**Background**

Truck body builders need a transmission power take-off: a small gearbox, bolted over the side opening of a truck transmission, that drives a pump, winch or blower through a propeller shaft. The driver stops, presses the clutch pedal and engages it by cable from the cab. We expect to sell 4,000 a year.

**Goals**

- Deliver 250 N m intermittently, at up to 2,000 rpm, for 600 hours at full torque and 1,000 rpm.
- Turn the output at 850 to 1,150 rpm when the transmission gear's pitch line runs at 7.4 m/s.
- Stay engaged or disengaged without the driver holding the cable.
- Shift with no more than 100 N at the cable, and survive a 200 N pull when the gears will not engage.
- Light a dashboard lamp (24 V, one wire, earth return) before the drive can engage.
- Let the same pieces build units with the output facing forward or rearward.
- Change as few pieces as possible for transmissions with other gear pitches.
- Works cost of at most 240 euros.

**Constraints**

- SAE J704 six-bolt opening. Four 3/8 in studs stand on a rectangle of 101.6 mm (along the transmission's shafts) by 71.4 mm, and two stand 136.6 mm apart on the cross centreline. All stand 28 mm high. Nuts must tighten with ordinary spanners.
- Transmission gear: module 4, 20 degrees, pitch line 27.6 mm beyond the mounting gasket.
- Propeller shaft yoke: 1-1/4 in round bore, 45 mm deep, with a keyway for a 5/16 in square key.
- Control cable: 76 mm stroke, 10 mm clevis pin.
- At most 220 mm long along the shafts, and 210 mm out from the opening in any shift position.
- At most 13.5 kg, so that one fitter can lift it into place.
- Lubricated only by the transmission's oil, at up to 90 °C. Outside: water, road salt and dirt.

The designer's answer:

I size the drive for 300 N m, a fifth above the brief, and the shift parts for 250 N at the cable, a quarter above.

## Design decisions

**1. Reaching the transmission gear at the right speed.** The input gear's pitch line must lie 27.6 mm beyond the gasket. A 20-tooth gear of module 4 would put its axis about 12 mm from the flange face, and a 32 mm bearing bore would break through that face. I take 25 teeth, with a small profile shift, on an axis 22.73 mm from the face. At 7.4 m/s it turns at 7.4/(π × 0.1) = 23.6 rev/s, or 1,413 rpm. That is too fast for the output, so a second pair of 22 and 31 teeth brings it to 1,003 rpm.

The second pair is module 3, 79.5 mm between centres, with an output gear 19 mm wide. Its tooth load is 300/0.0465 = 6.45 kN. Bending is 6,450/(19 × 3 × 0.33) = 343 MPa, which calls for carburised teeth, so all three gears are 16MnCr5.

**2. Coupling two gears that stand still.** Sliding one gear of the second pair into mesh would need over 19 mm of travel and would batter the ends of working teeth. A synchroniser costs money that the brief does not ask for, since the truck is stopped and the clutch pedal is down. I put the input gear and the ratio gear face to face on one idler shaft, each with a ring of 22 clutch teeth, and slide a toothed collar 12 mm across them.

The collar rides on the ratio gear's own ring, so no separate hub is needed. Free, it clears the input ring by 2.75 mm. Engaged, it covers 9.2 mm of that ring and 6.4 mm of the other. The meeting teeth are pointed at 90 degrees, so they turn each other into mesh. Another transmission pitch changes only the input gear.

**3. Leaning the gearbox at 60 degrees.** The shift cover lies parallel to the line through both shafts. With the output shaft straight out from the opening, the cover's upper edge, 30.3 mm from the idler axis, would lie 7.6 mm behind the mounting face. Leaning the line of shafts to 60 degrees from that face brings the edge clear of the transmission.

**4. One shaft end, two hands.** A shaft with an end on each side would measure 2 × 125.5 = 251 mm, over the 220 allowed. I use one end and a housing that takes either cap on either side. Two pairs of circlip grooves let the shaft be turned round while the output gear stays over the ratio gear.

The shaft's thinnest section is a 29.5 mm waist on its end. Even with the full torque there, 16 × 300,000/(π × 29.5³) gives 60 MPa, before the key seat that cuts into it. The key sees 18.9 kN/(7.94 × 31.75) = 75 MPa in shear.

**5. Turning 76 mm of cable into 12 mm of collar.** A 76.2 mm lever swinging 60 degrees uses the cable's stroke. A 40-degree swing would need a 111 mm lever and reach about 220 mm from the opening, past the limit. Inside the cover, a plate with a round notch 12 mm from the pivot moves the fork 2 × 12 × sin 30° = 12 mm.

At 250 N the fork sees 250 × 76.2/12 = 1.6 kN. The notch's inner corners take this when the collar is blocked, so they have a 2 mm radius and the plate is case-hardened.

**6. Holding both ends and lighting the lamp.** A sprung, cone-nosed poppet sits in a window in the plate. The window narrows to the middle, so the poppet resists the first half of a shift and drives the second home. The spring's rate is 8.7 N/mm, which gives 48 N at the ends.

A ramp on the plate's rim presses the switch by about 10 degrees of swing. Closing the 2.75 mm gap takes about 14 degrees, or 12 with play. Current returns through cover, screws, housing and stud nuts, so the seats of the cover screws and stud nuts stay unpainted.

**7. Iron below, aluminium above.** An aluminium housing would save mass. Between 20 and 90 °C, though, it would outgrow the needle cups by 32 × 70 × 11 × 10⁻⁶ = 0.025 mm, and they are pressed in by only 0.03. The housing is cast iron, with 5 mm side walls. The cover holds no gear bearings and has many bosses, so it is die-cast A380. In iron the same shape would weigh 2.7 times as much.

**8. Bearings that live on splash.** Drawn-cup needle bearings (25 x 32 x 20) fit the short distance to the flange face. At 250 N m the worse one carries at most 0.74 × 5.72 + 0.26 × 3.78 = 5.2 kN. Rated at 19 kN, it lasts (19/5.2)^(10/3) = 75 million turns, or nearly 900 hours at 1,000 rpm output. Oil ways in the walls feed the needles, and a groove along the idler shaft feeds the gear bores.

The output runs in two 6207 ball bearings. Its nitrile seal sees π × 0.035 × 33.3 = 3.7 m/s at 2,000 rpm.

**9. Getting a spanner onto six nuts.** Milled recesses, 22 mm square and 2 mm deep, let a ring spanner over the four side nuts. The bottom nut has its own pocket. The cover overhangs the top nut, so that pocket is 32 mm wide for an open-ended spanner.

## Making 4,000 a year

- **Housing:** sand-cast with cores, milled, bored, painted. It needs draft and 2 mm of stock on joint faces.
- **Cover:** die-cast, machined, painted. It needs even walls, draft and cored bosses.
- **Gears and collar:** forged, turned, then hobbed, milled or broached, carburised and ground. Teeth need run-out for the cutter.
- **Shafts:** turned from bar, hardened, ground.
- **Caps and thrust washers:** pressed from DC01 sheet. This is cheaper than casting and machining, but holds each part to one thickness.
- **Fork and trigger (the pivot shaft):** investment-cast 42CrMo4, machined where they bear.
- **Lever and fork plate:** cut from plate.
- **Rail and poppet:** turned from bar.
- **Gaskets:** cut with a steel-rule die.
- **Detent spring:** coiled from 1.5 mm wire.
- **Bought:** bearings, seal, O-rings, copper and retainer washers, circlips, key, switch, and screws with locking patches.

## Order of assembly

1. Press the needle bearings into the housing.
2. Hold the output gear inside, pass the shaft through and seat both circlips.
3. Press on the ball bearings. Press the seal into the open cap. Fit gaskets and caps, the open one over a sleeve that centres it on the shaft.
4. Place the thrust washers, the ratio gear with its collar, and the input gear. Slide the idler shaft through and close its ends.
5. In the cover, fit spring, poppet, trigger with plate, O-ring, washer and lever. Then add the fork and its rail.
6. Lay the cover's gasket on the housing, lower the cover so that the fork enters the collar's groove, and screw it down.
7. Fit switch, key and mounting gasket. Test turning, shifting and lamp.

## Check against the brief

- **Opening, transmission gear, yoke:** met. The stud holes follow the brief, the pitch line lies 50.8 − 23.23 = 27.57 mm beyond the gasket, and the shaft end is 31.7 mm thick and 45.8 mm long. The key is 7.94 mm wide, to enter a 5/16 in keyway.
- **Output speed:** met, 1,003 rpm, within 850 to 1,150.
- **250 N m:** tooth bending, shaft torsion and key shear worked at 300 N m. The key seat's notch, the key's side pressure and the clutch teeth are still to be worked out, and the whole to be tested.
- **2,000 rpm:** the seal's 3.7 m/s is well below the 10 m/s or so that nitrile lips stand; to be tested.
- **600 hours:** not yet shown. The needles, which limit the bearings' life, reach nearly 900 hours by basic rating, but thin oil, dirt and shaft tilt must still be reckoned in. Tooth flanks are to be calculated and tested. This is an intermittent drive only.
- **Length and reach:** met, 196.7 mm of 220, and 190 mm of 210 with the lever at mid-swing.
- **Mass:** met by estimate, 11.8 kg of 13.5.
- **Cable stroke:** met, 76.2 mm between the held positions. The 0.2 mm beyond the cable's stroke is taken up by the 0.5 mm of play at the clevis pin, as the detent drives the lever home. Forced against both stops, the lever goes a few degrees further.
- **Shift force:** estimated at 46 N, and 33 to 75 N as friction varies; to be tested.
- **Holding both positions:** to be tested under vibration.
- **200 N on a blocked shift:** to be tested. The fork plate's notch is the most highly stressed place in the shift, and its corner stress must be worked out first.
- **Lamp:** met only if the switch closes within 1 mm of plunger travel, which its maker must confirm.
- **Both hands, other pitches:** met. The shaft turns round and the caps change sides; each pitch needs one input gear, of which only module 4's is drawn.
- **Nuts:** met, but the top one must be started before the unit is quite home, and it turns slowly.
- **Oil at 90 °C, salt, water and dirt:** nitrile seals, a dust lip on the output seal, paint, zinc and zinc-flake coats; to be tested, as is the splash feed to needles and gear bores. The exposed ends of the output shaft and the shift rail are bare steel and must be kept greased. That stays open: they need a coating, or the buyer's agreement to the greasing.
- **Cost:** not costed; quotes for 4,000 a year must settle the 240 euros. The collar without hub or synchroniser, the pressed caps and the die-cut gaskets serve it.

Trade-offs I accept: clutch teeth that meet exactly ridge on ridge block the shift until a gear moves. The open cap has no register, so fitting it depends on the sleeve.

design.py (build123d, millimetres) builds the pieces and their assembly, and ends with product, the parts list, where each made piece names the folder of its shop programs. Its other words: bodies: what moves as one, the first standing still; joins: how the copies of a body hold; joints: a tree, each at 0 in the pose drawn; holds_by: the pair that keeps a setting, or hand, or load; flexible: thin and springy; stops: copies that meet at the end of a range; couples: gears, screws, belts and cables; followers: pushed along until they touch; springs: their two ends; order: each copy with the way it comes from, and how far; show: about six seconds of the product at work; stands: false if it is held, hung or bolted down; mounted: what a wall, door or bench holds; pushed: stays until it is moved on; part_of: the larger machine; yearly: how many are made in a year; spec: the ratings, loads, sizes and flows of such a product. Part 1 of 2:

FILE: design.py
"""Six-bolt transmission power take-off with cable shift and keyed shaft."""
import math

from build123d import *

# The housing's Z runs along the shafts toward the drive end, its Y away from the transmission, and its origin is on the idler axis.

# Gears
PRESSURE_ANGLE = math.radians(20)
MODULE, RATIO_TEETH, OUTPUT_TEETH = 3, 22, 31
INPUT_MODULE, INPUT_TEETH = 4, 25  # each transmission has its own input gear, of 5 to 10.4 pitch; this one is for module 4 (6.35 pitch)
INPUT_SHIFT = 0.2  # puts the pitch line 27.56 beyond the gasket, as the SAE six-bolt opening asks
THINNING = 0.1  # each gear's share of the backlash
SPLINE_MODULE, SPLINE_TEETH, SPLINE_D, SPLINE_MINOR, SPLINE_PLAY = 1, 38, 40, 36.1, 0.05
CENTRES = MODULE * (RATIO_TEETH + OUTPUT_TEETH) / 2
INPUT_D, RATIO_D, OUTPUT_D = INPUT_MODULE * (INPUT_TEETH + 2 + 2 * INPUT_SHIFT), MODULE * (RATIO_TEETH + 2), MODULE * (OUTPUT_TEETH + 2)
INPUT_W, INPUT_FACE, INPUT_HUB_D, INPUT_HUB_H = 30.2, 19, 50, 1
RATIO_W, CLUTCH_W, RATIO_NECK_D, RATIO_NECK_W = 39.4, 12.6, 50, 6
OUTPUT_W, OUTPUT_GEAR_Z = 19, 15.5
DOG_H, DOG_ROOT_R, DOG_THINNING, TOOTH_CHAMFER = 9.9, 31.3, 0.6, 1
ROOF_DEPTH, DOG_ROOF_R, COLLAR_ROOF_R = 5.1, 31, 35  # a 90 degree vee in each gap points the clutch teeth, so that they turn each other into mesh
COLLAR_D, COLLAR_W, COLLAR_BORE, COLLAR_PLAY, COLLAR_RELIEF, GROOVE_D, GROOVE_W, STROKE = 94, 16, 63.4, 0.1, 0.75, 81, 8, 12
IDLER_D, IDLER_L, GEAR_BORE, END_PLAY = 25, 128.5, 25.05, 0.1
WASHER_D, WASHER_HOLE, WASHER_T = 51, 25.4, 1.45
OIL_GROOVE_D, OIL_GROOVE_DEPTH, OIL_GROOVE_L = 5, 1.5, 77  # along the idler shaft, and across the input gear's face
TAB_W, TAB_L, TAB_AT, TAB_BEND_R, TAB_RELIEF = 10, 3.5, 19.5, 1, 2

# Housing
DRAFT, STOCK, CAST_R = 1.2, 2, 2.5
SLOPE_ANGLE, IDLER_HEIGHT, COVER_SEAT = 60, 22.73, 57.7
OUT_X, OUT_Y = CENTRES * math.cos(math.radians(SLOPE_ANGLE)), CENTRES * math.sin(math.radians(SLOPE_ANGLE))
FLANGE_L, FLANGE_W, FLANGE_T, FLANGE_R = 158, 125, 9.6, 28
STUD_HOLE, STUD_END, STUD_PITCH, STUD_SPAN = 10.3, 68.3, 71.4, 101.6  # SAE J704 six-bolt opening
STUDS = [(side * STUD_END, 0) for side in (1, -1)] + [(a * STUD_PITCH / 2, b * STUD_SPAN / 2) for a in (1, -1) for b in (1, -1)]
NUT_ROOM_R, NUT_ROOM_H, NUT_NOTCH = 12, 30, 6.5  # for 3/8 in studs that stand 28 high, their nuts and a ring spanner
NUT_SEAT = FLANGE_T + 0.7 - IDLER_HEIGHT
TOP_ROOM_W, TOP_ROOM_WALL = 32, 4  # the cover overhangs the top nut, so its pocket takes an open-ended spanner
SIDE_ROOM, SIDE_ROOM_R, SIDE_ROOM_DEPTH = 22, 6, 2  # recesses in the walls let a ring spanner onto the four side nuts
SIDE_ROOMS = [(side * STUD_PITCH / 2, FLANGE_T - IDLER_HEIGHT + SIDE_ROOM / 2) for side in (1, -1)]
BELLY_R, BELLY_WALL, NECK_L, SIDE_WALL = 72, 7, 128, 5
ROOM_W, ROOM_L, OPENING_START, OPENING_END, BLUNT_H = 73, 114, -19, 121, 10
SIDE_ROOM_FLOOR = ROOM_W / 2 + SIDE_WALL - SIDE_ROOM_DEPTH
RIM_T, LUG_H, LUG_L, WEB_START, GUSSET_T, GUSSET_ANGLES = 7, 14, 20, 46, 7, (-45, 0, 45)
WEDGE_FOOT, WEDGE_TOP = (40, 28), (20, 17)
BOSS_R, BOSS_EAR_R, CAP_SEAT, CAP_PITCH = 47.5, 10, 62.2, 63
IDLER_BOSS, IDLER_SEAT, IDLER_SCREWS, NEEDLE_SEAT = 45, 64.2, [(-15, 15), (15, -15)], 31.97  # the bore is N7 for the drawn cups
NOTCH_W, NOTCH_L, NOTCH_DEPTH, NOTCH_R = 11, 7, 3.7, 2.5  # for the thrust washers' tabs
OIL_WAY_D, OIL_WAY_DEPTH, OIL_WAY_END = 20, 2.5, 36  # leads splash oil behind the thrust washers, through the needle bearings' bores
OIL_WAYS = [(0, side * (ROOM_W / 2 + OIL_WAY_DEPTH - OIL_WAY_D / 2)) for side in (1, -1)]
GASKET_T, GASKET_STUD_HOLE = 0.5, 11

CAP_THREAD, COVER_THREAD, IDLER_THREAD, RAIL_THREAD = (6, 1, 14.5, 17), (8, 1.25, 16.5, 19), (5, 0.8, 11, 13.5), (6, 1, 14, 17)
PIVOT_THREAD, EAR_THREAD, SWITCH_THREAD = (8, 1.25, 18.5, 22), (8, 1.25, 10, 12.5), (16, 1.5, 12, 12)
M8_CLEAR, M6_CLEAR, M5_CLEAR = 9, 6.6, 5.5
NECK_PLAY, NECK_DEPTH = 0.2, 2.5  # counterbores for the flange screws' plain necks

# Caps
CAP_R, CAP_EAR_R, CAP_T = 44, 7.5, 3
CUP_DEPTH, CUP_DRAWN_D, CUP_HOLE, CUP_BEND_R = 10, 51, 39, 1
M6_CLOSE = 6.4  # ISO 273 fine; a fitting sleeve centres the open cap on the shaft while its screws are tightened
DISH_D, DISH_DEPTH, DISH_SLOPE, DISH_BEND_R = 60, 5.5, 9, 2
IDLER_CAP, IDLER_CAP_T, IDLER_CAP_R, IDLER_EAR_R = 41, 2, 10, 5.5

# Output shaft; its end is the standard 1-1/4 in round with an ANSI B17.1 square key, 5/16 x 1-1/4 in
SHAFT_TIP, SHAFT_TAIL, SHOULDER, JOURNAL_D = 125.5, 63.5, 45.5, 35.01  # the journals are k5
END_D, END_L, LEAD_IN, WAIST_D, WAIST_FROM, WAIST_W = 31.7, 45.8, 4, 29.5, 14, 13
KEY_W, KEY_L, KEY_DEPTH, KEY_Z, KEY_GRIP = 7.94, 31.75, 4.5, 101, 0.02
KEY_X, KEY_SEAT_L = END_D / 2 - KEY_DEPTH, KEY_L - 1  # the key's corners meet the seat's round ends
CENTRE_D, CENTRE_DEPTH, CENTRE_SINK = 6.3, 10, 12

# Shift cover: X along the shafts, Y down the slope, Z out of the joint
COVER_W, COVER_START, COVER_END, COVER_T, COVER_R = 116, -30.3, 128.4, 6, 8
COVER_SCREWS = [(side * 50, y) for side in (1, -1) for y in (-19.6, 56, 117.6)]
DIE_DRAFT, DIE_STOCK, COVER_WALL = 2, 0.6, 4
HUMP_W, HUMP_H, HUMP_BREAK, HUMP_END = 81, 38, 54, 125
RELIEF_START, RELIEF_END, RELIEF_DEPTH = -8, 46, 2
RAIL_Y, RAIL_H, RAIL_BORE, RAIL_BOSS_X, RAIL_BOSS_R = -6, 21, 16, 31.5, 12
RAIL_SINK_D, RAIL_SCREW_X, RAIL_SEAT_X, RAIL_STEP_BORE = 21, 36, 32.5, 10
PIVOT_Y, PIVOT_BORE, PIVOT_BOSS, PIVOT_BOSS_START, PIVOT_BOSS_END, PIVOT_BOSS_H = 34, 16, 40, 16, 68, 50
PIVOT_SEAT_D, PIVOT_SEAT_H, RING_RECESS_D, RING_RECESS_H = 33, 49.5, 20.2, 3.3
EAR_X, EAR_Y, EAR_R, EAR_H, EAR_FOOT = 31.5, 44, 7.5, 47, 30
SWITCH_SEAT_X, SWITCH_SEAT_D = 39.5, 28

# Shift parts inside the cover
SWING, RUN_PLAY, PIVOT_PLAY = 60, 0.05, 0.7
PLATE_H, PLATE_T, PLATE_R, PLATE_HOLE, TRIGGER_COLLAR_D = 19.1, 3.9, 28, 17.5, 17
PLATE_SEAT_H = PLATE_H + PLATE_T + PIVOT_PLAY
HORN_R, RAMP_TOP, RAMP_FOOT = 25, -14, -30  # the ramp on the plate's rim closes the switch before the clutch teeth can touch
STOP_AT, STOP_W = (35.3, 12.4), 7  # the tip of the plate's ear from the pivot, where it lies on its stop in the cover
THROW = STROKE / 2 / math.sin(math.radians(SWING / 2))  # from the pivot to the middle of the plate's round notch
JAW_R, JAW_FLOOR, JAW_PLAY, JAW_ROOT_R = 12, 11.25, 0.4, 2
DETENT_R, LOBE_D, WAIST = 18, 13.4, 2.2
SLOT_X, SLOT_W, SLOT_L, SLOT_PLAY = 15.5, 5, 10, 0.5
FOOT_R, FOOT_T, FOOT_TOE_R = 11, 5, 7
SERRATION_D, SERRATION_ROOT, SERRATIONS, SERRATION_R, SERRATION_PLAY = 14.6, 12.6, 12, 1.6, 0.08  # round-rooted for an end mill
POPPET_BORE, POPPET_TOP, POPPET_L, POPPET_TIP, POPPET_ANGLE, POPPET_HOLE, POPPET_FLOOR, POPPET_VENT = 14, 45.5, 22, 2, 40, 11.5, 7.3, 1.2
SPRING_D, SPRING_WIRE, SPRING_COILS, SPRING_FREE = 11.2, 1.5, 6.5, 27.5
POPPET_SUNK = (LOBE_D - POPPET_TIP) / 2 / math.tan(math.radians(POPPET_ANGLE))
POPPET_H = PLATE_H + PLATE_T - POPPET_SUNK
SPRING_L = POPPET_TOP - POPPET_H - POPPET_FLOOR
HUB_D, HUB_L, WEB_T, PAD_T = 22, 50.2, 7, 7.8
TONGUE_H, TONGUE_W, HEAD_T, HEAD_R, HEAD_AT = 12, 5.5, 4, 1.5, JAW_FLOOR + JAW_PLAY
HEAD_W = 2 * (HEAD_R - RUN_PLAY + math.sqrt((JAW_R - HEAD_R) ** 2 - (HEAD_AT + HEAD_T - HEAD_R - THROW * math.cos(math.radians(SWING / 2))) ** 2))  # the notch holds the fork at both ends of its stroke
FORK_AIM, FORK_WRAP, PAD_ARC, FORK_INNER_R, FORK_OUTER_R, FORK_OFFSET = 45, 160, 20, 41.3, 44, 8
FORK_RAIL = (RAIL_Y, COVER_SEAT + GASKET_T + RAIL_H)
RAIL_D = RAIL_BORE - 0.1  # the fork slides on it
RAIL_L, RAIL_STEP_L, KNURL_D, KNURL_L, RAIL_GROOVE_D, RAIL_GROOVE_W = 75.2, 3.7, 16.05, 3.5, 12.8, 2.65

# Lever
LEVER_R, LEVER_W, LEVER_T, LEVER_END, LEVER_END_R, LEVER_EYE = 76.2, 25, 5, 13, 18, 10.5
CRANK_AT, CRANK_L, CRANK_ANGLE, CRANK_R = 24, 8, 20, 6
LEVER_H = 52.55

# Bought parts
BEARING_D, BEARING_OD, BEARING_W, BALL_D, BALLS = 35, 72, 17, 11, 9
NEEDLE_OD, NEEDLE_L, NEEDLE_WALL, NEEDLE_Z = 32, 20, 1, 42
SEAL_OD, SEAL_W, SEAL_GRIP = 52, 7, 0.25
CLIP_T, CLIP_GROOVE_D, CLIP_GROOVE_W = 1.75, 37.5, 1.85
COPPER_T, PLUNGER_D, PLUNGER_L, PLUNGER_TIP_X = 1, 6, 11, 26
CLIP_GROOVES = [OUTPUT_GEAR_Z - CLIP_GROOVE_W, OUTPUT_GEAR_Z + OUTPUT_W]
CLIP_GROOVES += [-z - CLIP_GROOVE_W for z in CLIP_GROOVES]  # for the mirrored build

UP = (Align.CENTER, Align.CENTER, Align.MIN)
DOWN = (Align.CENTER, Align.CENTER, Align.MAX)
SLOPE = Rot(0, 0, SLOPE_ANGLE)  # X toward the output axis, Y toward the cover
JOINT = Plane(SLOPE * Plane((0, COVER_SEAT, 0), x_dir=(0, 0, 1), z_dir=(0, 1, 0)).location)
MOUNT = Plane.XZ.offset(IDLER_HEIGHT)
OUTPUT_AXIS = Pos(OUT_X, OUT_Y)


def spoke(r, degrees):
    return Vector(r, 0).rotate(Axis.Z, degrees)


def turned(*points):
    """The solid of an outline of (radius, height) points about Z."""
    with BuildPart() as body:
        with BuildSketch(Plane.XZ):
            with BuildLine():
                Polyline(*points, close=True)
            make_face()
        revolve(axis=Axis.Z)
    return body.part


def tapped_hole(d, pitch, thread, depth):
    Cylinder(d / 2, thread, align=DOWN, mode=Mode.SUBTRACT)
    Cylinder((d - pitch) / 2, depth, align=DOWN, mode=Mode.SUBTRACT)


def flank(module, teeth, thinning, start, end):
    """Three points of the involute beside a tooth gap that lies on +X, from one radius to another."""
    pitch_r, points = module * teeth / 2, []
    for r in (start, 0.6 * start + 0.4 * end, end):
        roll = math.acos(min(pitch_r * math.cos(PRESSURE_ANGLE) / r, 1))
        angle = (math.pi * module / 2 + thinning) / 2 / pitch_r + math.tan(roll) - roll - math.tan(PRESSURE_ANGLE) + PRESSURE_ANGLE
        points.append(spoke(r, math.degrees(angle)))
    return points


def toothed(module, teeth, thinning, tip_d, root_d=None):
    """A toothed outline with a tooth on +X: hobbed to full depth, or a spline bore down to root_d."""
    root_r = root_d / 2 if root_d else tip_d / 2 - 2.25 * module
    side = flank(module, teeth, thinning, root_r if root_d else root_r + 0.7 * module, tip_d / 2 + 0.1 * module)
    with BuildSketch() as gap:
        with BuildLine():
            ThreePointArc(*side)
            Line(side[2], (side[2].X + module, 0))
            if root_d:
                Line(side[0], (side[0].X, 0))
            else:
                TangentArc((root_r, 0), (root_r + 0.3 * module, 0.92 * side[0].Y), tangent=(0, 1))
                Line((root_r + 0.3 * module, 0.92 * side[0].Y), side[0])
            mirror(about=Plane.XZ)
        make_face()
    with BuildSketch() as wheel:
        Circle(tip_d / 2)
        with PolarLocations(0, teeth, start_angle=180 / teeth):
            add(gap.sketch, mode=Mode.SUBTRACT)
    return wheel.sketch


def cap_outline(r=CAP_R, ear_r=CAP_EAR_R, blend=3):
    with BuildSketch() as outline:
        Circle(r)
        with GridLocations(CAP_PITCH, CAP_PITCH, 2, 2):
            Circle(ear_r)
        fillet([v for v in outline.vertices() if abs(math.hypot(v.X, v.Y) - r) < 0.01 and abs(v.Y) > 1], blend)
    return outline.sketch


def housing_casting():
    """The outside as cast, with stock on the joint faces; it parts on the centre plane."""
    side, foot, seat = ROOM_W / 2 + SIDE_WALL, -IDLER_HEIGHT - STOCK - 1, COVER_SEAT + STOCK + 1
    with BuildPart() as half:
        with BuildSketch() as outline:
            with Locations(OUTPUT_AXIS):
                Circle(BELLY_R)
            Polygon((-NECK_L / 2, foot), (NECK_L / 2, foot), (NECK_L / 2, OUT_Y), (OUT_X, OUT_Y + BELLY_R), (-NECK_L / 2, OUT_Y + BELLY_R), align=None)
            split(bisect_by=JOINT.offset(seat - COVER_SEAT), keep=Keep.BOTTOM)
            fillet(outline.vertices().sort_by_distance((NECK_L / 2, 0))[0], 2 * CAST_R)
        extrude(amount=side, taper=DRAFT)
        fillet([e for e in half.edges().group_by(Axis.Z)[-1] if e.center().Y > OUT_Y + BELLY_R - 3 or e.center().X > NECK_L / 2 - 3], CAST_R)
        with BuildSketch(Plane(OUTPUT_AXIS).offset(side)):  # bearing boss
            add(cap_outline(BOSS_R, BOSS_EAR_R, 8))
        extrude(amount=CAP_SEAT + STOCK - side, taper=DRAFT)
        fillet(half.edges(Select.LAST).group_by(Axis.Z)[0], CAST_R)
        for z, corner, size in ((side, IDLER_BOSS / 2, WEDGE_FOOT), (CAP_SEAT + STOCK, IDLER_BOSS / 2 - 0.5, WEDGE_TOP)):  # a wedge ties it to the idler boss
            with BuildSketch(Plane.XY.offset(z)):
                with Locations((corner, IDLER_BOSS / 2 - 2)):
                    Rectangle(*size, align=(Align.MAX, Align.MIN))
        loft()
        with BuildSketch(Plane.XY.offset(side)):  # idler boss
            with Locations((0, foot + 1)):
                RectangleRounded(IDLER_BOSS + 1, IDLER_BOSS / 2 - foot - 0.5, 1, align=(Align.CENTER, Align.MIN))
        extrude(amount=IDLER_SEAT + STOCK - side, taper=DRAFT)
        with BuildPart() as flange:
            with BuildSketch():
                with Locations((0, foot)):
                    Rectangle(FLANGE_L + 1, FLANGE_T + STOCK + 1.7, align=(Align.CENTER, Align.MIN))
            extrude(amount=FLANGE_W / 2, taper=DRAFT)
            fillet(flange.edges().group_by(Axis.Z)[-1].filter_by(Axis.Y), FLANGE_R)
        for start, end, depth in ((COVER_START, COVER_END, RIM_T), (COVER_START, COVER_START + LUG_L, LUG_H), (WEB_START, COVER_END, LUG_H), (WEB_START, CENTRES, 2 * LUG_H)):
            with BuildPart() as rim:  # the cover's rim, and the lug and web that take its screws
                with BuildSketch():
                    add(SLOPE * Pos(start - 1, seat) * Rectangle(end - start + 2, seat - COVER_SEAT + depth + 1, align=(Align.MIN, Align.MAX), mode=Mode.PRIVATE))
                extrude(amount=COVER_W / 2, taper=DRAFT)
                fillet(rim.edges().group_by(Axis.Z)[-1].filter_by(Axis((0, 0, 0), JOINT.z_dir)), COVER_R)
        with BuildPart():  # gussets
            with BuildSketch(Plane(OUTPUT_AXIS).offset(side)):
                for angle in GUSSET_ANGLES:
                    with Locations(spoke(BELLY_R - 16, angle)):
                        Rectangle(30, GUSSET_T, rotation=angle)
            extrude(amount=CAP_SEAT - side, taper=2 * DRAFT)
            with Locations((OUT_X, OUT_Y, side)):
                Cone(BELLY_R - 4, BOSS_R + 6, CAP_SEAT - side - 3, align=UP, mode=Mode.INTERSECT)
        mirror(about=Plane.XY)
    return half.part


def cover_opening():
    with BuildSketch() as opening:
        with Locations((0, OPENING_START)):
            RectangleRounded(ROOM_W, OPENING_END - OPENING_START, CAST_R + 0.5, align=(Align.CENTER, Align.MIN))
    return opening.sketch


def nut_outlines(beyond, wall=0, top_wall=0):
    """The pockets of the bottom and the top nut, seen along their studs, with a wall round each."""
    with BuildSketch() as outlines:
        with Locations((STUD_END + beyond / 2, 0)):
            SlotCenterToCenter(beyond, 2 * (NUT_ROOM_R + wall))
        with Locations((-STUD_END - beyond / 2, 0)):
            RectangleRounded(beyond + 2 * (NUT_ROOM_R + top_wall), TOP_ROOM_W + 2 * top_wall, NUT_ROOM_R + top_wall)
    return outlines.sketch


def housing_room(beyond=10):
    """The cored room, which runs out through flange and cover joint."""
    inner_r, foot = BELLY_R - BELLY_WALL, -IDLER_HEIGHT - beyond
    with BuildPart() as room:
        with BuildSketch():
            with Locations(OUTPUT_AXIS):
                Circle(inner_r)
            Polygon((-ROOM_L / 2, foot), (ROOM_L / 2, foot), (ROOM_L / 2, OUT_Y), (OUT_X, OUT_Y + inner_r), (-ROOM_L / 2, OUT_Y + inner_r), align=None)
        extrude(amount=ROOM_W / 2, both=True)
        fillet([e for e in room.edges().filter_by(Plane.XY) if e.center().Y > foot + 1], CAST_R + 0.5)
        split(bisect_by=JOINT.offset(beyond), keep=Keep.BOTTOM)
        with BuildPart(mode=Mode.SUBTRACT) as bulges:  # the walls bulge in round the end nuts
            with BuildSketch(Plane.XZ.offset(-foot + 1)):
                add(nut_outlines(FLANGE_R, SIDE_WALL, TOP_ROOM_WALL))
            extrude(amount=foot - 1 - (NUT_SEAT + NUT_ROOM_H + SIDE_WALL))
            fillet(bulges.edges().group_by(Axis.Y)[-1], SIDE_WALL + CAST_R)
        with BuildSketch(JOINT.offset(-BLUNT_H)):  # blunts the end wall where it meets the joint
            with Locations((0, OPENING_START)):
                RectangleRounded(ROOM_W - 1, -OPENING_START, CAST_R, align=(Align.CENTER, Align.MIN))
        extrude(amount=BLUNT_H + beyond)
    return room.part


def nut_rooms(beyond):
    """Cored pockets for the nuts of the two end studs; the top one ends at the cover's sealing land."""
    with BuildPart() as rooms:
        with BuildSketch(Plane.XZ.offset(-NUT_SEAT)):
            add(nut_outlines(beyond))
        extrude(amount=-NUT_ROOM_H)
        fillet(rooms.edges().group_by(Axis.Y)[-1], CAST_R)
        with Locations(JOINT), Locations((0, COVER_START + NUT_NOTCH)):
            Box(COVER_W, 2 * NUT_ROOM_H, 2 * NUT_ROOM_H, align=(Align.CENTER, Align.MIN, Align.CENTER), mode=Mode.SUBTRACT)
    return rooms.part


def side_room():
    with BuildSketch() as room:
        RectangleRounded(SIDE_ROOM, SIDE_ROOM, SIDE_ROOM_R)
    return room.sketch

def make_housing():
    with BuildPart() as housing:
        add(housing_casting())
        add([housing_room(), nut_rooms(FLANGE_R)], mode=Mode.SUBTRACT)
        split(bisect_by=MOUNT, keep=Keep.BOTTOM)
        with Locations(JOINT), Locations((0, COVER_START - 6)):
            Box(2 * COVER_W, 2 * COVER_END, 3 * STOCK, align=(Align.CENTER, Align.MIN, Align.MIN), mode=Mode.SUBTRACT)
        with Locations(MOUNT), Locations(*STUDS):
            Cylinder(STUD_HOLE / 2, FLANGE_T + 2, align=DOWN, mode=Mode.SUBTRACT)
        with BuildSketch(MOUNT):
            RectangleRounded(NOTCH_W, ROOM_W + 2 * NOTCH_L, NOTCH_R)
        extrude(amount=-NOTCH_DEPTH, mode=Mode.SUBTRACT)
        with Locations(MOUNT), Locations(*OIL_WAYS):
            Cylinder(OIL_WAY_D / 2, IDLER_HEIGHT + OIL_WAY_END, align=DOWN, mode=Mode.SUBTRACT)
        with Locations(JOINT), Locations(*COVER_SCREWS):
            tapped_hole(*COVER_THREAD)
        Cylinder(NEEDLE_SEAT / 2, 3 * IDLER_SEAT, mode=Mode.SUBTRACT)
        with Locations(OUTPUT_AXIS):
            Cylinder(BEARING_OD / 2, 3 * CAP_SEAT, mode=Mode.SUBTRACT)
        for side, face in ((1, Plane.XY), (-1, Plane.XY.rotated((0, 180, 0)))):
            split(bisect_by=face.offset(IDLER_SEAT), keep=Keep.BOTTOM)
            with Locations(face.offset(CAP_SEAT)):
                with Locations((0, IDLER_BOSS / 2)):
                    Box(3 * BELLY_R, 2 * BELLY_R, 2 * STOCK, align=(Align.CENTER, Align.MIN, Align.MIN), mode=Mode.SUBTRACT)
                with Locations((side * OUT_X, OUT_Y)), GridLocations(CAP_PITCH, CAP_PITCH, 2, 2):
                    tapped_hole(*CAP_THREAD)
            with Locations(face.offset(IDLER_SEAT)), Locations(*[(side * x, y) for x, y in IDLER_SCREWS]):
                tapped_hole(*IDLER_THREAD)
            with BuildSketch(face.offset(SIDE_ROOM_FLOOR)):
                with Locations(*SIDE_ROOMS):
                    add(side_room())
            extrude(amount=SIDE_ROOM_DEPTH, mode=Mode.SUBTRACT)
    return housing.part


def cover_outline():
    with BuildSketch() as outline:
        with Locations((0, COVER_START)):
            RectangleRounded(COVER_W, COVER_END - COVER_START, COVER_R, align=(Align.CENTER, Align.MIN))
        with Locations((0, COVER_START + NUT_NOTCH - NUT_ROOM_R)):
            Circle(NUT_ROOM_R, mode=Mode.SUBTRACT)  # clears the top stud's nut
    return outline.sketch


def hump(wall):
    """The cover's hump, or the room that lies a wall inside it."""
    nose_r, top, low = HUMP_H - RAIL_H - wall, HUMP_H - wall, -DIE_STOCK
    lean = math.tan(math.radians(DIE_DRAFT))
    with BuildPart() as body:
        with BuildSketch(Plane.YZ) as side:
            Polygon((RAIL_Y - nose_r - lean * (RAIL_H - low), low), (HUMP_END - 1.5 * wall, low), (HUMP_END - 1.5 * wall - 0.3, COVER_T - wall / 2),
                    (HUMP_BREAK - wall / 4, top), (RAIL_Y - nose_r + lean * nose_r, top), align=None)
            fillet(side.vertices().group_by(Axis.Y)[-1].sort_by(Axis.X)[0], nose_r)
        extrude(amount=HUMP_W, both=True)
        with BuildSketch(Plane.XY.offset(low)):
            Rectangle(HUMP_W - 2 * wall, 3 * HUMP_END)
        extrude(amount=2 * HUMP_H, taper=DIE_DRAFT / 2 + wall / 8, mode=Mode.INTERSECT)
    return body.part


def cover_room():
    """What the die's core forms, with stock under the pivot."""
    boss_l = PIVOT_BOSS_END - PIVOT_BOSS_START
    with BuildPart() as room:
        add(hump(COVER_WALL))
        with BuildSketch(Plane.XY.offset(RAIL_H)):
            with Locations((0, PIVOT_BOSS_START + COVER_WALL - 1)):
                RectangleRounded(PIVOT_BOSS - 2 * COVER_WALL + 2, boss_l - 2 * COVER_WALL + 2, 3, align=(Align.CENTER, Align.MIN))
        extrude(amount=PIVOT_BOSS_H - 6 - RAIL_H, taper=DIE_DRAFT)
        with BuildSketch(Plane.XY.offset(RAIL_H)):  # hollows under the ears
            with Locations((0, EAR_Y)):
                SlotOverall(2 * (EAR_X - EAR_R) + 3, 2 * (EAR_R - COVER_WALL) + 2)
        extrude(amount=EAR_H - COVER_WALL - RAIL_H, taper=DIE_DRAFT)
        for y, bore in ((PIVOT_Y, PIVOT_BORE), (PIVOT_Y + DETENT_R, POPPET_BORE)):  # tubes for pivot and poppet
            with Locations((0, y, PLATE_SEAT_H - DIE_STOCK)):
                Cone(bore / 2 + COVER_WALL - 0.5, bore / 2 + COVER_WALL + 0.5, PIVOT_BOSS_H - PLATE_SEAT_H, align=UP, mode=Mode.SUBTRACT)
        with BuildSketch(Plane.XY.offset(HUMP_H - 2 * COVER_WALL - 1)):  # a rib ties them to the boss
            with Locations((0, PIVOT_BOSS_START + 2)):
                RectangleRounded(COVER_WALL + 3, boss_l + 4, 2, align=(Align.CENTER, Align.MIN))
        extrude(amount=PIVOT_BOSS_H / 2, taper=-DIE_DRAFT, mode=Mode.SUBTRACT)
        with BuildSketch(Plane.XY.offset(RAIL_H - RAIL_BOSS_R)):  # bosses for rail and switch
            with Locations((RAIL_BOSS_X + 10.3, RAIL_Y - RAIL_BOSS_R), (-RAIL_BOSS_X - 10.3, RAIL_Y - RAIL_BOSS_R)):
                RectangleRounded(20, 4 * RAIL_BOSS_R, 3)
            for side, width in ((1, 2 * RAIL_BOSS_R), (-1, COVER_WALL)):  # the switch's boss and a rib across from it stop the fork plate
                with Locations((side * (RAIL_BOSS_X + 10.3), PIVOT_Y + RAIL_BOSS_R - width / 2)):
                    RectangleRounded(20, width, 1)
        extrude(amount=HUMP_H, taper=-0.75 * DIE_DRAFT, mode=Mode.SUBTRACT)
        with Locations((EAR_X, EAR_Y, EAR_FOOT), (-EAR_X, EAR_Y, EAR_FOOT)):
            Cone(EAR_R - 1, EAR_R, EAR_H - EAR_FOOT, align=UP, mode=Mode.SUBTRACT)
    return room.part


def cover_outside():
    """What the die's cavity forms, with stock on the joint face."""
    with BuildPart() as cover:
        with BuildSketch(Plane.XY.offset(-DIE_STOCK)):
            add(cover_outline())
        extrude(amount=COVER_T + DIE_STOCK, taper=DIE_DRAFT)
        with BuildSketch(Plane.XY.offset(COVER_T - RELIEF_DEPTH)):  # relief under the switch
            with Locations((HUMP_W / 2 - 3, RELIEF_START)):
                RectangleRounded(COVER_W / 2, RELIEF_END - RELIEF_START, 2, align=Align.MIN)
        extrude(amount=RELIEF_DEPTH, taper=-10 * DIE_DRAFT, mode=Mode.SUBTRACT)
        add(hump(0))
        with BuildSketch(Plane.XY.offset(PIVOT_BOSS_H)):
            with Locations((0, PIVOT_BOSS_START)):
                RectangleRounded(PIVOT_BOSS, PIVOT_BOSS_END - PIVOT_BOSS_START, 5, align=(Align.CENTER, Align.MIN))
        extrude(amount=RAIL_H - PIVOT_BOSS_H, taper=-DIE_DRAFT)
        with BuildSketch(Plane.XY.offset(EAR_H)):  # ears for the cable's bracket
            with Locations((0, EAR_Y)):
                SlotCenterToCenter(2 * EAR_X, 2 * EAR_R)
        extrude(amount=HUMP_H - 1 - EAR_H, taper=-DIE_DRAFT)
        fillet([e for e in cover.edges().filter_by(GeomType.LINE) if abs(abs(e.center().X) - PIVOT_BOSS / 2) < 1 and abs(e.center().Y - EAR_Y) < EAR_R + 1 and e.center().Z > HUMP_H + 1 and e.length < 2 * EAR_R + 1], 2)
    return cover.part


def make_shift_cover():
    side = Plane.YZ.shift_origin((0, 0, RAIL_H))
    with BuildPart() as cover:
        add(cover_outside())
        add(cover_room(), mode=Mode.SUBTRACT)
        split(bisect_by=Plane.XY)
        with Locations(*COVER_SCREWS):
            Cylinder(M8_CLEAR / 2, COVER_T, align=UP, mode=Mode.SUBTRACT)
        with Locations((0, PIVOT_Y + DETENT_R / 2, PLATE_SEAT_H)):
            Box(PIVOT_BOSS, 3 * DETENT_R, 2 * DIE_STOCK, align=DOWN, mode=Mode.SUBTRACT)
        with Locations((0, PIVOT_Y, PIVOT_SEAT_H)):
            Cylinder(PIVOT_SEAT_D / 2, 3, align=UP, mode=Mode.SUBTRACT)
            Cylinder(RING_RECESS_D / 2, RING_RECESS_H, align=DOWN, mode=Mode.SUBTRACT)
            Cylinder(PIVOT_BORE / 2, PIVOT_SEAT_H, align=DOWN, mode=Mode.SUBTRACT)
        with Locations((0, PIVOT_Y + DETENT_R)):
            Cylinder(POPPET_BORE / 2, POPPET_TOP, align=UP, mode=Mode.SUBTRACT)
        with Locations((EAR_X, EAR_Y, EAR_H), (-EAR_X, EAR_Y, EAR_H)):
            tapped_hole(*EAR_THREAD)
        with Locations(side.offset(RAIL_SCREW_X)), Locations((RAIL_Y, 0)):
            Cylinder(RAIL_SINK_D / 2, 6, align=UP, mode=Mode.SUBTRACT)
            Cylinder(RAIL_STEP_BORE / 2, 6, align=DOWN, mode=Mode.SUBTRACT)
        with Locations(side.offset(RAIL_SEAT_X)), Locations((RAIL_Y, 0)):
            Cylinder(RAIL_BORE / 2, HUMP_W, align=DOWN, mode=Mode.SUBTRACT)
        with Locations(side.offset(SWITCH_SEAT_X)), Locations((PIVOT_Y, 0)):
            Cylinder(SWITCH_SEAT_D / 2, 3, align=UP, mode=Mode.SUBTRACT)
            tapped_hole(*SWITCH_THREAD)
    return cover.part


def wheel_profile(d, start, end):
    """The rim of a gear's blank, chamfered at both ends."""
    r, c = d / 2, TOOTH_CHAMFER
    return [(r - c, start), (r, start + c), (r, end - c), (r - c, end)]


INPUT_RIM = [(INPUT_HUB_D / 2, 0), (INPUT_HUB_D / 2 + INPUT_HUB_H, INPUT_HUB_H), *wheel_profile(INPUT_D, INPUT_HUB_H, INPUT_HUB_H + INPUT_FACE),
             (RATIO_D / 2, INPUT_HUB_H + INPUT_FACE), *wheel_profile(RATIO_D, 0, INPUT_W)[2:]]
RATIO_RIM = [*wheel_profile(RATIO_D, 0, CLUTCH_W)[:2], (RATIO_D / 2, CLUTCH_W), (RATIO_NECK_D / 2, CLUTCH_W), (RATIO_NECK_D / 2, CLUTCH_W + RATIO_NECK_W),
             (RATIO_D / 2, CLUTCH_W + RATIO_NECK_W), *wheel_profile(RATIO_D, 0, RATIO_W)[2:]]
OUTPUT_RIM = wheel_profile(OUTPUT_D, 0, OUTPUT_W)
DOG_FLANK = flank(MODULE, RATIO_TEETH, DOG_THINNING, DOG_ROOT_R, RATIO_D / 2 + 0.5)


def bored(rim, bore, lead=0.5):
    r, w = bore / 2, rim[-1][1]
    return turned(*rim, (r + lead, w), (r, w - lead), (r, lead), (r + lead, 0))


def roof_vee(start, end):
    """The vee that points the clutch teeth beside a gap on +X, sunk from z = 0 between two radii."""
    with BuildPart() as vee:
        for depth in (-1, ROOF_DEPTH - 1):
            with BuildSketch(Plane.XY.offset(-depth)):
                with Locations(((start + end) / 2, 0)):
                    SlotCenterToCenter(end - start, 2 * (ROOF_DEPTH - depth))
        loft(ruled=True)
    return vee.part


def make_input_gear():
    with BuildPart() as gear:
        with BuildSketch():
            add(toothed(INPUT_MODULE, INPUT_TEETH, THINNING - 2 * INPUT_SHIFT * INPUT_MODULE * math.tan(PRESSURE_ANGLE), INPUT_D))
        extrude(amount=INPUT_W)
        add(bored(INPUT_RIM, GEAR_BORE), mode=Mode.INTERSECT)
        with BuildSketch(mode=Mode.PRIVATE) as gap:  # the clutch teeth have round roots for an end mill
            with BuildLine():
                ThreePointArc(*DOG_FLANK)
                Line(DOG_FLANK[2], (RATIO_D / 2 + 2, 0))
                CenterArc((DOG_FLANK[0].X, 0), DOG_FLANK[0].Y, 90, 90)
                mirror(about=Plane.XZ)
            make_face()
        with BuildSketch(Plane.XY.offset(INPUT_W)):
            with PolarLocations(0, RATIO_TEETH, start_angle=180 / RATIO_TEETH):
                add(gap.sketch)
        extrude(amount=-DOG_H, mode=Mode.SUBTRACT)
        for place in PolarLocations(0, RATIO_TEETH, start_angle=180 / RATIO_TEETH):
            add(place * Pos(0, 0, INPUT_W) * roof_vee(DOG_ROOF_R, RATIO_D / 2 + 1), mode=Mode.SUBTRACT)
        with Locations(Pos(0, 0, INPUT_W + OIL_GROOVE_D / 2 - OIL_GROOVE_DEPTH) * Rot(0, 0, 180 / RATIO_TEETH)):  # flings oil out between the two gears, and so draws it through their bores
            Cylinder(OIL_GROOVE_D / 2, RATIO_D, rotation=(0, 90, 0), mode=Mode.SUBTRACT)
    return gear.part


def make_ratio_gear():  # clutch teeth and gear teeth are hobbed in one pass
    with BuildPart() as gear:
        with BuildSketch():
            add(toothed(MODULE, RATIO_TEETH, THINNING, RATIO_D))
        extrude(amount=RATIO_W)
        add(bored(RATIO_RIM, GEAR_BORE), mode=Mode.INTERSECT)
    return gear.part


def spline_bore():
    return toothed(SPLINE_MODULE, SPLINE_TEETH, -SPLINE_PLAY, SPLINE_D + 4 * SPLINE_PLAY, SPLINE_MINOR)


def make_output_gear():
    with BuildPart() as gear:
        with BuildSketch():
            add(toothed(MODULE, OUTPUT_TEETH, THINNING, OUTPUT_D))
            add(spline_bore(), mode=Mode.SUBTRACT)
        extrude(amount=OUTPUT_W)
        add(turned((0, 0), *OUTPUT_RIM, (0, OUTPUT_W)), mode=Mode.INTERSECT)
    return gear.part


def clutch_bore():
    return toothed(MODULE, RATIO_TEETH, -COLLAR_PLAY, RATIO_D + 2 * COLLAR_RELIEF, COLLAR_BORE)


def make_clutch_collar():
    cheek = (COLLAR_W - GROOVE_W) / 2
    with BuildPart() as collar:
        add(bored([(COLLAR_D / 2 - 0.5, 0), (COLLAR_D / 2, 0.5), (COLLAR_D / 2, COLLAR_W - 0.5), (COLLAR_D / 2 - 0.5, COLLAR_W)], COLLAR_BORE, TOOTH_CHAMFER))
        with BuildSketch(Plane.XY.offset(cheek)):
            Circle(COLLAR_D)
            Circle(GROOVE_D / 2, mode=Mode.SUBTRACT)
        extrude(amount=GROOVE_W, mode=Mode.SUBTRACT)
        with BuildSketch():
            add(clutch_bore())
        extrude(amount=COLLAR_W, mode=Mode.SUBTRACT)
        for place in PolarLocations(0, RATIO_TEETH):
            add(place * Rot(180, 0, 0) * roof_vee(COLLAR_BORE / 2 - 1, COLLAR_ROOF_R), mode=Mode.SUBTRACT)
    return collar.part


END_Z, WAIST_Z = SHAFT_TIP - END_L, SHAFT_TIP - WAIST_FROM
SHAFT_RIM = [(JOURNAL_D / 2 - 1, -SHAFT_TAIL), (JOURNAL_D / 2, 1 - SHAFT_TAIL), (JOURNAL_D / 2, -SHOULDER), (SPLINE_D / 2, -SHOULDER), (SPLINE_D / 2, SHOULDER),
             (JOURNAL_D / 2, SHOULDER), (JOURNAL_D / 2, END_Z - LEAD_IN), (END_D / 2, END_Z), (END_D / 2, WAIST_Z - WAIST_W - 1), (WAIST_D / 2, WAIST_Z - WAIST_W),
             (WAIST_D / 2, WAIST_Z - 1), (END_D / 2, WAIST_Z), (END_D / 2, SHAFT_TIP - 1), (END_D / 2 - 1, SHAFT_TIP)]


def key_seat():
    with BuildSketch() as seat:
        SlotCenterToCenter(KEY_SEAT_L, KEY_W - KEY_GRIP)
    return seat.sketch


def make_output_shaft():
    with BuildPart() as shaft:
        add(turned((0, -SHAFT_TAIL), *SHAFT_RIM, (0, SHAFT_TIP)))
        with BuildSketch():  # spline
            Circle(SPLINE_D)
            add(toothed(SPLINE_MODULE, SPLINE_TEETH, SPLINE_PLAY, SPLINE_D), mode=Mode.SUBTRACT)
        extrude(amount=SHOULDER, both=True, mode=Mode.SUBTRACT)
        with BuildSketch(*[Plane.XY.offset(z) for z in CLIP_GROOVES]):
            Circle(SPLINE_D)
            Circle(CLIP_GROOVE_D / 2, mode=Mode.SUBTRACT)
        extrude(amount=CLIP_GROOVE_W, mode=Mode.SUBTRACT)
        with BuildSketch(Plane((KEY_X, 0, KEY_Z), x_dir=(0, 0, 1), z_dir=(1, 0, 0))):
            add(key_seat())
        extrude(amount=KEY_DEPTH, mode=Mode.SUBTRACT)
        with Locations(Plane.XY.offset(SHAFT_TIP), Plane.YX.offset(SHAFT_TAIL)):
            CounterSinkHole(CENTRE_D / 2, CENTRE_SINK / 2, CENTRE_DEPTH, 60)
    return shaft.part


def make_idler_shaft():
    with BuildPart() as shaft:
        Cylinder(IDLER_D / 2, IDLER_L)
        chamfer(shaft.edges().filter_by(GeomType.CIRCLE), 1)
        with BuildPart(mode=Mode.SUBTRACT):  # carries oil from both bearings' bores under the gears
            with Locations((0, (IDLER_D + OIL_GROOVE_D) / 2 - OIL_GROOVE_DEPTH)):
                Cylinder(OIL_GROOVE_D / 2, OIL_GROOVE_L)
                with Locations((0, 0, OIL_GROOVE_L / 2), (0, 0, -OIL_GROOVE_L / 2)):
                    Sphere(OIL_GROOVE_D / 2)
    return shaft.part


def washer_blank():
    with BuildSketch() as blank:
        Circle(WASHER_D / 2)
        Circle(WASHER_HOLE / 2, mode=Mode.SUBTRACT)
        with Locations((0, -TAB_AT - 4)), GridLocations(TAB_W + TAB_RELIEF, 0, 2, 1):
            SlotCenterToCenter(10, TAB_RELIEF, rotation=90, mode=Mode.SUBTRACT)
        with Locations((0, -TAB_AT)):
            Rectangle(TAB_W + TAB_RELIEF, WASHER_D, align=(Align.CENTER, Align.MAX), mode=Mode.SUBTRACT)
    return blank.sketch


def make_thrust_washer():
    with BuildPart() as washer:
        extrude(washer_blank(), WASHER_T)
        with BuildSketch(Plane.YZ):
            with BuildLine():
                bend = JernArc((-TAB_AT, WASHER_T / 2), (-1, 0), TAB_BEND_R + WASHER_T / 2, -90)
                PolarLine(bend @ 1, TAB_L, 90)
            trace(line_width=WASHER_T)
        extrude(amount=TAB_W / 2, both=True)
    return washer.part


def pressed_cap(line, bend_r):
    """A bearing cap without its holes; line is the middle of the sheet from the axis outward."""
    with BuildPart() as cap:
        with BuildSketch(Plane.XZ):
            with BuildLine():
                FilletPolyline(*line, (1.5 * CAP_R, CAP_T / 2), radius=bend_r + CAP_T / 2)
            trace(line_width=CAP_T)
        revolve(axis=Axis.Z)
    return cap.part


def cup_form():
    r, top = (CUP_DRAWN_D + CAP_T) / 2, CUP_DEPTH + CAP_T / 2
    return pressed_cap([(0, top), (r, top), (r, CAP_T / 2)], CUP_BEND_R)


def dish_form():
    top = DISH_DEPTH + CAP_T / 2
    return pressed_cap([(0, top), (DISH_D / 2 - DISH_SLOPE, top), (DISH_D / 2, CAP_T / 2)], DISH_BEND_R)

def bearing_cap(form, screw_hole, hole=0):
    with BuildPart() as cap:
        with BuildSketch():
            add(cap_outline())
            with GridLocations(CAP_PITCH, CAP_PITCH, 2, 2):
                Circle(screw_hole / 2, mode=Mode.SUBTRACT)
            if hole:
                Circle(hole / 2, mode=Mode.SUBTRACT)
        extrude(amount=2 * CUP_DEPTH)
        add(form, mode=Mode.INTERSECT)
    return cap.part


def make_open_cap():
    with BuildPart() as cap:
        add(bearing_cap(cup_form(), M6_CLOSE, CUP_HOLE))
        Cylinder(SEAL_OD / 2, CUP_DEPTH, align=UP, mode=Mode.SUBTRACT)  # bored H8 for the seal
    return cap.part


def make_closed_cap():
    return bearing_cap(dish_form(), M6_CLEAR)


def idler_outline():
    with BuildSketch() as outline:
        Rectangle(IDLER_CAP, IDLER_CAP)
        corners = outline.vertices()
        fillet([v for v in corners if v.X * v.Y > 0], IDLER_CAP_R)
        fillet([v for v in outline.vertices() if v.X * v.Y < -IDLER_CAP**2 / 5], IDLER_EAR_R)
        with Locations(*IDLER_SCREWS):
            Circle(M5_CLEAR / 2, mode=Mode.SUBTRACT)
    return outline.sketch


def make_idler_cap():
    with BuildPart() as cap:
        extrude(idler_outline(), IDLER_CAP_T)
    return cap.part


def make_idler_gasket():
    with BuildPart() as gasket:
        extrude(idler_outline(), GASKET_T)
        Hole(NEEDLE_OD / 2)
    return gasket.part


def make_cap_gasket():
    with BuildPart() as gasket:
        extrude(cap_outline(), GASKET_T)
        Hole(BEARING_OD / 2 + 0.25)
        with GridLocations(CAP_PITCH, CAP_PITCH, 2, 2):
            Hole(M6_CLEAR / 2)
    return gasket.part


def make_cover_gasket():
    with BuildPart() as gasket:
        extrude(cover_outline(), GASKET_T)
        extrude(cover_opening(), GASKET_T, mode=Mode.SUBTRACT)
        with Locations(*COVER_SCREWS):
            Hole(M8_CLEAR / 2)
    return gasket.part


def make_mounting_gasket():  # one of a set, whose stack sets the backlash to the transmission's gear
    with BuildPart() as gasket:
        with BuildSketch():
            RectangleRounded(FLANGE_L - 2, FLANGE_W, FLANGE_R)
            RectangleRounded(ROOM_L + 1, ROOM_W + 2, CAST_R + 0.5, mode=Mode.SUBTRACT)
            with Locations(*STUDS):
                Circle(GASKET_STUD_HOLE / 2, mode=Mode.SUBTRACT)
        extrude(amount=GASKET_T)
    return gasket.part


def fork_casting(stock=0):
    """The fork about the collar's axis, with stock on its pads."""
    y, h = FORK_RAIL
    tip = PIVOT_Y - HEAD_AT
    with BuildSketch() as prongs:
        with Locations(spoke(FORK_OFFSET, FORK_AIM)):
            Circle(FORK_OUTER_R)
        Circle(FORK_INNER_R, mode=Mode.SUBTRACT)
        Polygon((0, 0), *[spoke(COLLAR_D, FORK_AIM + k * FORK_WRAP / 2) for k in (-1, 0, 1)], align=None, mode=Mode.INTERSECT)
    with BuildPart() as fork:
        with BuildSketch() as web:
            add(prongs.sketch)
            Polygon((y - 6, FORK_INNER_R + 1), (0, 0), spoke(FORK_OUTER_R + FORK_OFFSET - 2, FORK_AIM / 2), (y + 16, h - 14), (y + 12, h), (y - 6, h), align=None)
            Circle(FORK_INNER_R, mode=Mode.SUBTRACT)
        extrude(amount=WEB_T / 2, both=True)
        with BuildSketch():  # pads
            add(prongs.sketch)
            Polygon((0, 0), *[spoke(COLLAR_D, FORK_AIM + k * (FORK_WRAP / 2 - PAD_ARC)) for k in (-1, 0, 1)], align=None, mode=Mode.SUBTRACT)
        extrude(amount=PAD_T / 2 + stock, both=True)
        with BuildSketch(Plane.XZ.offset(RAIL_H - PLATE_H - PLATE_T - h)) as lug:  # its head fills the plate's notch
            with Locations((tip, 0)):
                RectangleRounded(HEAD_T, HEAD_W, HEAD_R, align=(Align.MAX, Align.CENTER))
                Rectangle(tip - y, TONGUE_W, align=(Align.MAX, Align.CENTER))
            fillet(lug.vertices().sort_by_distance((tip - HEAD_T, 0))[:2], HEAD_R)
        extrude(amount=TONGUE_H)
        with Locations(FORK_RAIL):
            Cylinder(HUB_D / 2, HUB_L)
    return fork.part


def make_shift_fork():
    with BuildPart() as fork:
        add(fork_casting())
        with Locations(FORK_RAIL):
            Hole(RAIL_BORE / 2)
    return fork.part


RAIL_RIM = [(KNURL_D / 2 - 0.5, 0), (KNURL_D / 2, 0.5), (KNURL_D / 2, KNURL_L), (RAIL_D / 2, KNURL_L + 0.5), (RAIL_D / 2, RAIL_L - RAIL_STEP_L - 1),
            (RAIL_BORE / 2 - 0.6, RAIL_L - RAIL_STEP_L), ((RAIL_STEP_BORE - RUN_PLAY) / 2, RAIL_L - RAIL_STEP_L), ((RAIL_STEP_BORE - RUN_PLAY) / 2, RAIL_L - 0.5), (RAIL_STEP_BORE / 2 - 0.5, RAIL_L)]
RAIL_GROOVE_Z = KNURL_L + 1.2


def make_shift_rail():
    with BuildPart() as rail:
        add(turned((0, 0), *RAIL_RIM, (0, RAIL_L)))
        with BuildSketch(Plane.XY.offset(RAIL_GROOVE_Z)):
            Circle(RAIL_BORE)
            Circle(RAIL_GROOVE_D / 2, mode=Mode.SUBTRACT)
        extrude(amount=RAIL_GROOVE_W, mode=Mode.SUBTRACT)
        with Locations((0, 0, RAIL_L)):
            tapped_hole(*RAIL_THREAD)
            Cylinder((RAIL_THREAD[0] + NECK_PLAY) / 2, NECK_DEPTH, align=DOWN, mode=Mode.SUBTRACT)
    return rail.part


def detent_lobe():
    """Half of the plate's window: it widens evenly from the waist, so that the poppet's cone drives the lever home from any place."""
    lean = math.degrees(math.asin((LOBE_D - WAIST) / DETENT_R / math.radians(SWING)))
    cones = [(90 - k * SWING / 2, (WAIST + k * (LOBE_D - WAIST)) / 2) for k in (0, 0.5, 1)]
    outer, inner = [[spoke(DETENT_R, angle) + spoke(r, angle + side) for angle, r in cones] for side in (lean, 180 - lean)]
    with BuildSketch() as lobe:
        with BuildLine():
            ThreePointArc(*outer)
            RadiusArc(outer[-1], inner[-1], -LOBE_D / 2, short_sagitta=False)
            ThreePointArc(*inner)
            Line(inner[0], outer[0])
        make_face()
    return lobe.sketch


def make_fork_plate():
    top, foot = spoke(PLATE_R, RAMP_TOP), spoke(HORN_R, RAMP_FOOT)
    mouth = ((STROKE - TONGUE_W) / 2 - JAW_PLAY) / math.sin(math.radians(SWING / 2))
    with BuildPart() as plate:
        with BuildSketch() as outline:
            with BuildLine():
                RadiusArc((0, PLATE_R), top, PLATE_R)
                Line(top, foot)
                RadiusArc(foot, (0, -HORN_R), HORN_R)
                mirror(about=Plane.YZ)
            make_face()
            with Locations(Rot(0, 0, SWING / 2) * Pos(STOP_AT)):  # the ears take the lever's force at the ends of its swing
                RectangleRounded(DETENT_R, STOP_W, 1, align=(Align.MAX, Align.MIN))
            mirror(about=Plane.YZ)
            fillet([v for v in outline.vertices() if abs(math.hypot(v.X, v.Y) - PLATE_R) < 0.01 and abs(v.X) > 1], 4)
            with Locations((0, -THROW)):
                Circle(JAW_R, mode=Mode.SUBTRACT)
            with Locations((0, -mouth)):  # the horns clear the lug's neck at both ends of the swing
                Polygon((0, 0), *[spoke(PLATE_R, side * SWING / 2 - 90) for side in (-1, 1)], align=None, mode=Mode.SUBTRACT)
            Circle(JAW_FLOOR)
            fillet([v for v in outline.vertices() if v.Y < -THROW and 1 < abs(v.X) < JAW_R], 0.8)
            fillet([v for v in outline.vertices() if -THROW < v.Y < 0 and 1 < abs(v.X) < JAW_R], JAW_ROOT_R)  # the horns' roots take the lever's force when the collar is blocked
            Circle(PLATE_HOLE / 2, mode=Mode.SUBTRACT)
            with GridLocations(2 * SLOT_X, 0, 2, 1):
                RectangleRounded(SLOT_W, SLOT_L, 1, mode=Mode.SUBTRACT)
            add(detent_lobe(), mode=Mode.SUBTRACT)
            mirror(detent_lobe(), about=Plane.YZ, mode=Mode.SUBTRACT)
        extrude(amount=PLATE_T)
    return plate.part


def serration(play=0):
    with BuildSketch() as outline:
        Circle(SERRATION_D / 2 + play)
        with PolarLocations(SERRATION_ROOT / 2 + SERRATION_R, SERRATIONS):
            Circle(SERRATION_R - play, mode=Mode.SUBTRACT)
    return outline.sketch


TRIGGER_D, TRIGGER_SHOULDER = PIVOT_BORE - RUN_PLAY, LEVER_H - PLATE_H
TRIGGER_TOP = TRIGGER_SHOULDER + LEVER_T - 0.5


def trigger_foot():
    with BuildPart() as foot:
        with BuildSketch():
            Circle(FOOT_R)
            with Locations((-SLOT_X / 2, 0)):
                SlotCenterToCenter(SLOT_X, 2 * FOOT_TOE_R)
        extrude(amount=-FOOT_T)
        with BuildSketch():
            with Locations((-SLOT_X, 0)):
                RectangleRounded(SLOT_W - SLOT_PLAY, SLOT_L - SLOT_PLAY, 1)
        extrude(amount=PLATE_T - 0.5)
        Cylinder(TRIGGER_COLLAR_D / 2, PLATE_T, align=UP)  # the plate's seat stays as cast
    return foot.part


def make_trigger():
    with BuildPart() as trigger:
        add(trigger_foot())
        Cylinder(TRIGGER_D / 2, TRIGGER_SHOULDER, align=UP)
        extrude(serration(), TRIGGER_TOP)
        with Locations((0, 0, TRIGGER_TOP)):
            tapped_hole(*PIVOT_THREAD)
            Cylinder((PIVOT_THREAD[0] + NECK_PLAY) / 2, NECK_DEPTH, align=DOWN, mode=Mode.SUBTRACT)
    return trigger.part


POPPET_R = (POPPET_BORE - RUN_PLAY) / 2
POPPET_RIM = [(POPPET_TIP / 2, 0), (POPPET_R, (POPPET_R - POPPET_TIP / 2) / math.tan(math.radians(POPPET_ANGLE))), (POPPET_R, POPPET_L - 0.4), (POPPET_R - 0.4, POPPET_L)]


def make_poppet():
    with BuildPart() as poppet:
        add(turned((0, 0), *POPPET_RIM, (0, POPPET_L)))
        with Locations((0, 0, POPPET_FLOOR)):
            Cylinder(POPPET_HOLE / 2, POPPET_L, align=UP, mode=Mode.SUBTRACT)
        Hole(POPPET_VENT / 2)  # lets the oil behind it out
    return poppet.part


def ring(bore, d, h):
    return turned((bore / 2, 0), (d / 2, 0), (d / 2, h), (bore / 2, h))


def make_detent_spring():
    return ring(SPRING_D - 2 * SPRING_WIRE, SPRING_D, SPRING_L)


def lever_outline(eye):
    """The strip with its eye so far from the pivot."""
    with BuildSketch() as outline:
        with BuildLine():
            side = Line((-LEVER_END + 5, LEVER_W / 2), (eye + LEVER_END - 5, LEVER_W / 2))
            RadiusArc(side @ 1, (eye + LEVER_END - 5, -LEVER_W / 2), LEVER_END_R)
            RadiusArc(side @ 0, (-LEVER_END + 5, -LEVER_W / 2), -LEVER_END_R)
            mirror(side, about=Plane.XZ)
        make_face()
        with Locations((eye, 0)):
            Circle(LEVER_EYE / 2, mode=Mode.SUBTRACT)
    return outline.sketch


def make_lever():
    with BuildPart() as lever:
        with BuildSketch(Plane.XZ):
            with BuildLine():
                root = Line((-LEVER_W, LEVER_T / 2), (CRANK_AT, LEVER_T / 2))
                up = JernArc(root @ 1, root % 1, CRANK_R + LEVER_T / 2, CRANK_ANGLE)
                ramp = PolarLine(up @ 1, CRANK_L, CRANK_ANGLE)
                down = JernArc(ramp @ 1, ramp % 1, CRANK_R + LEVER_T / 2, -CRANK_ANGLE)
                PolarLine(down @ 1, LEVER_R, 0)
            trace(line_width=LEVER_T)
        extrude(amount=LEVER_W, both=True)
        extrude(lever_outline(LEVER_R), LEVER_W, both=True, mode=Mode.INTERSECT)
        extrude(serration(SERRATION_PLAY), LEVER_T, mode=Mode.SUBTRACT)
    return lever.part


def make_bearing_outer():
    with BuildPart() as outer:
        add(ring(BEARING_OD - 11, BEARING_OD, BEARING_W))
        chamfer(outer.edges().filter_by(GeomType.CIRCLE).group_by(SortBy.RADIUS)[-1], 1)
        with Locations((0, 0, BEARING_W / 2)):
            Torus((BEARING_D + BEARING_OD) / 4, BALL_D / 2 + 0.02, mode=Mode.SUBTRACT)
    return outer.part


def make_bearing_inner():
    with BuildPart() as inner:
        add(ring(BEARING_D, BEARING_D + 11, BEARING_W))
        chamfer(inner.edges().filter_by(GeomType.CIRCLE).group_by(SortBy.RADIUS)[0], 1)
        with Locations((0, 0, BEARING_W / 2)), PolarLocations((BEARING_D + BEARING_OD) / 4, BALLS):
            Sphere(BALL_D / 2)
    return inner.part
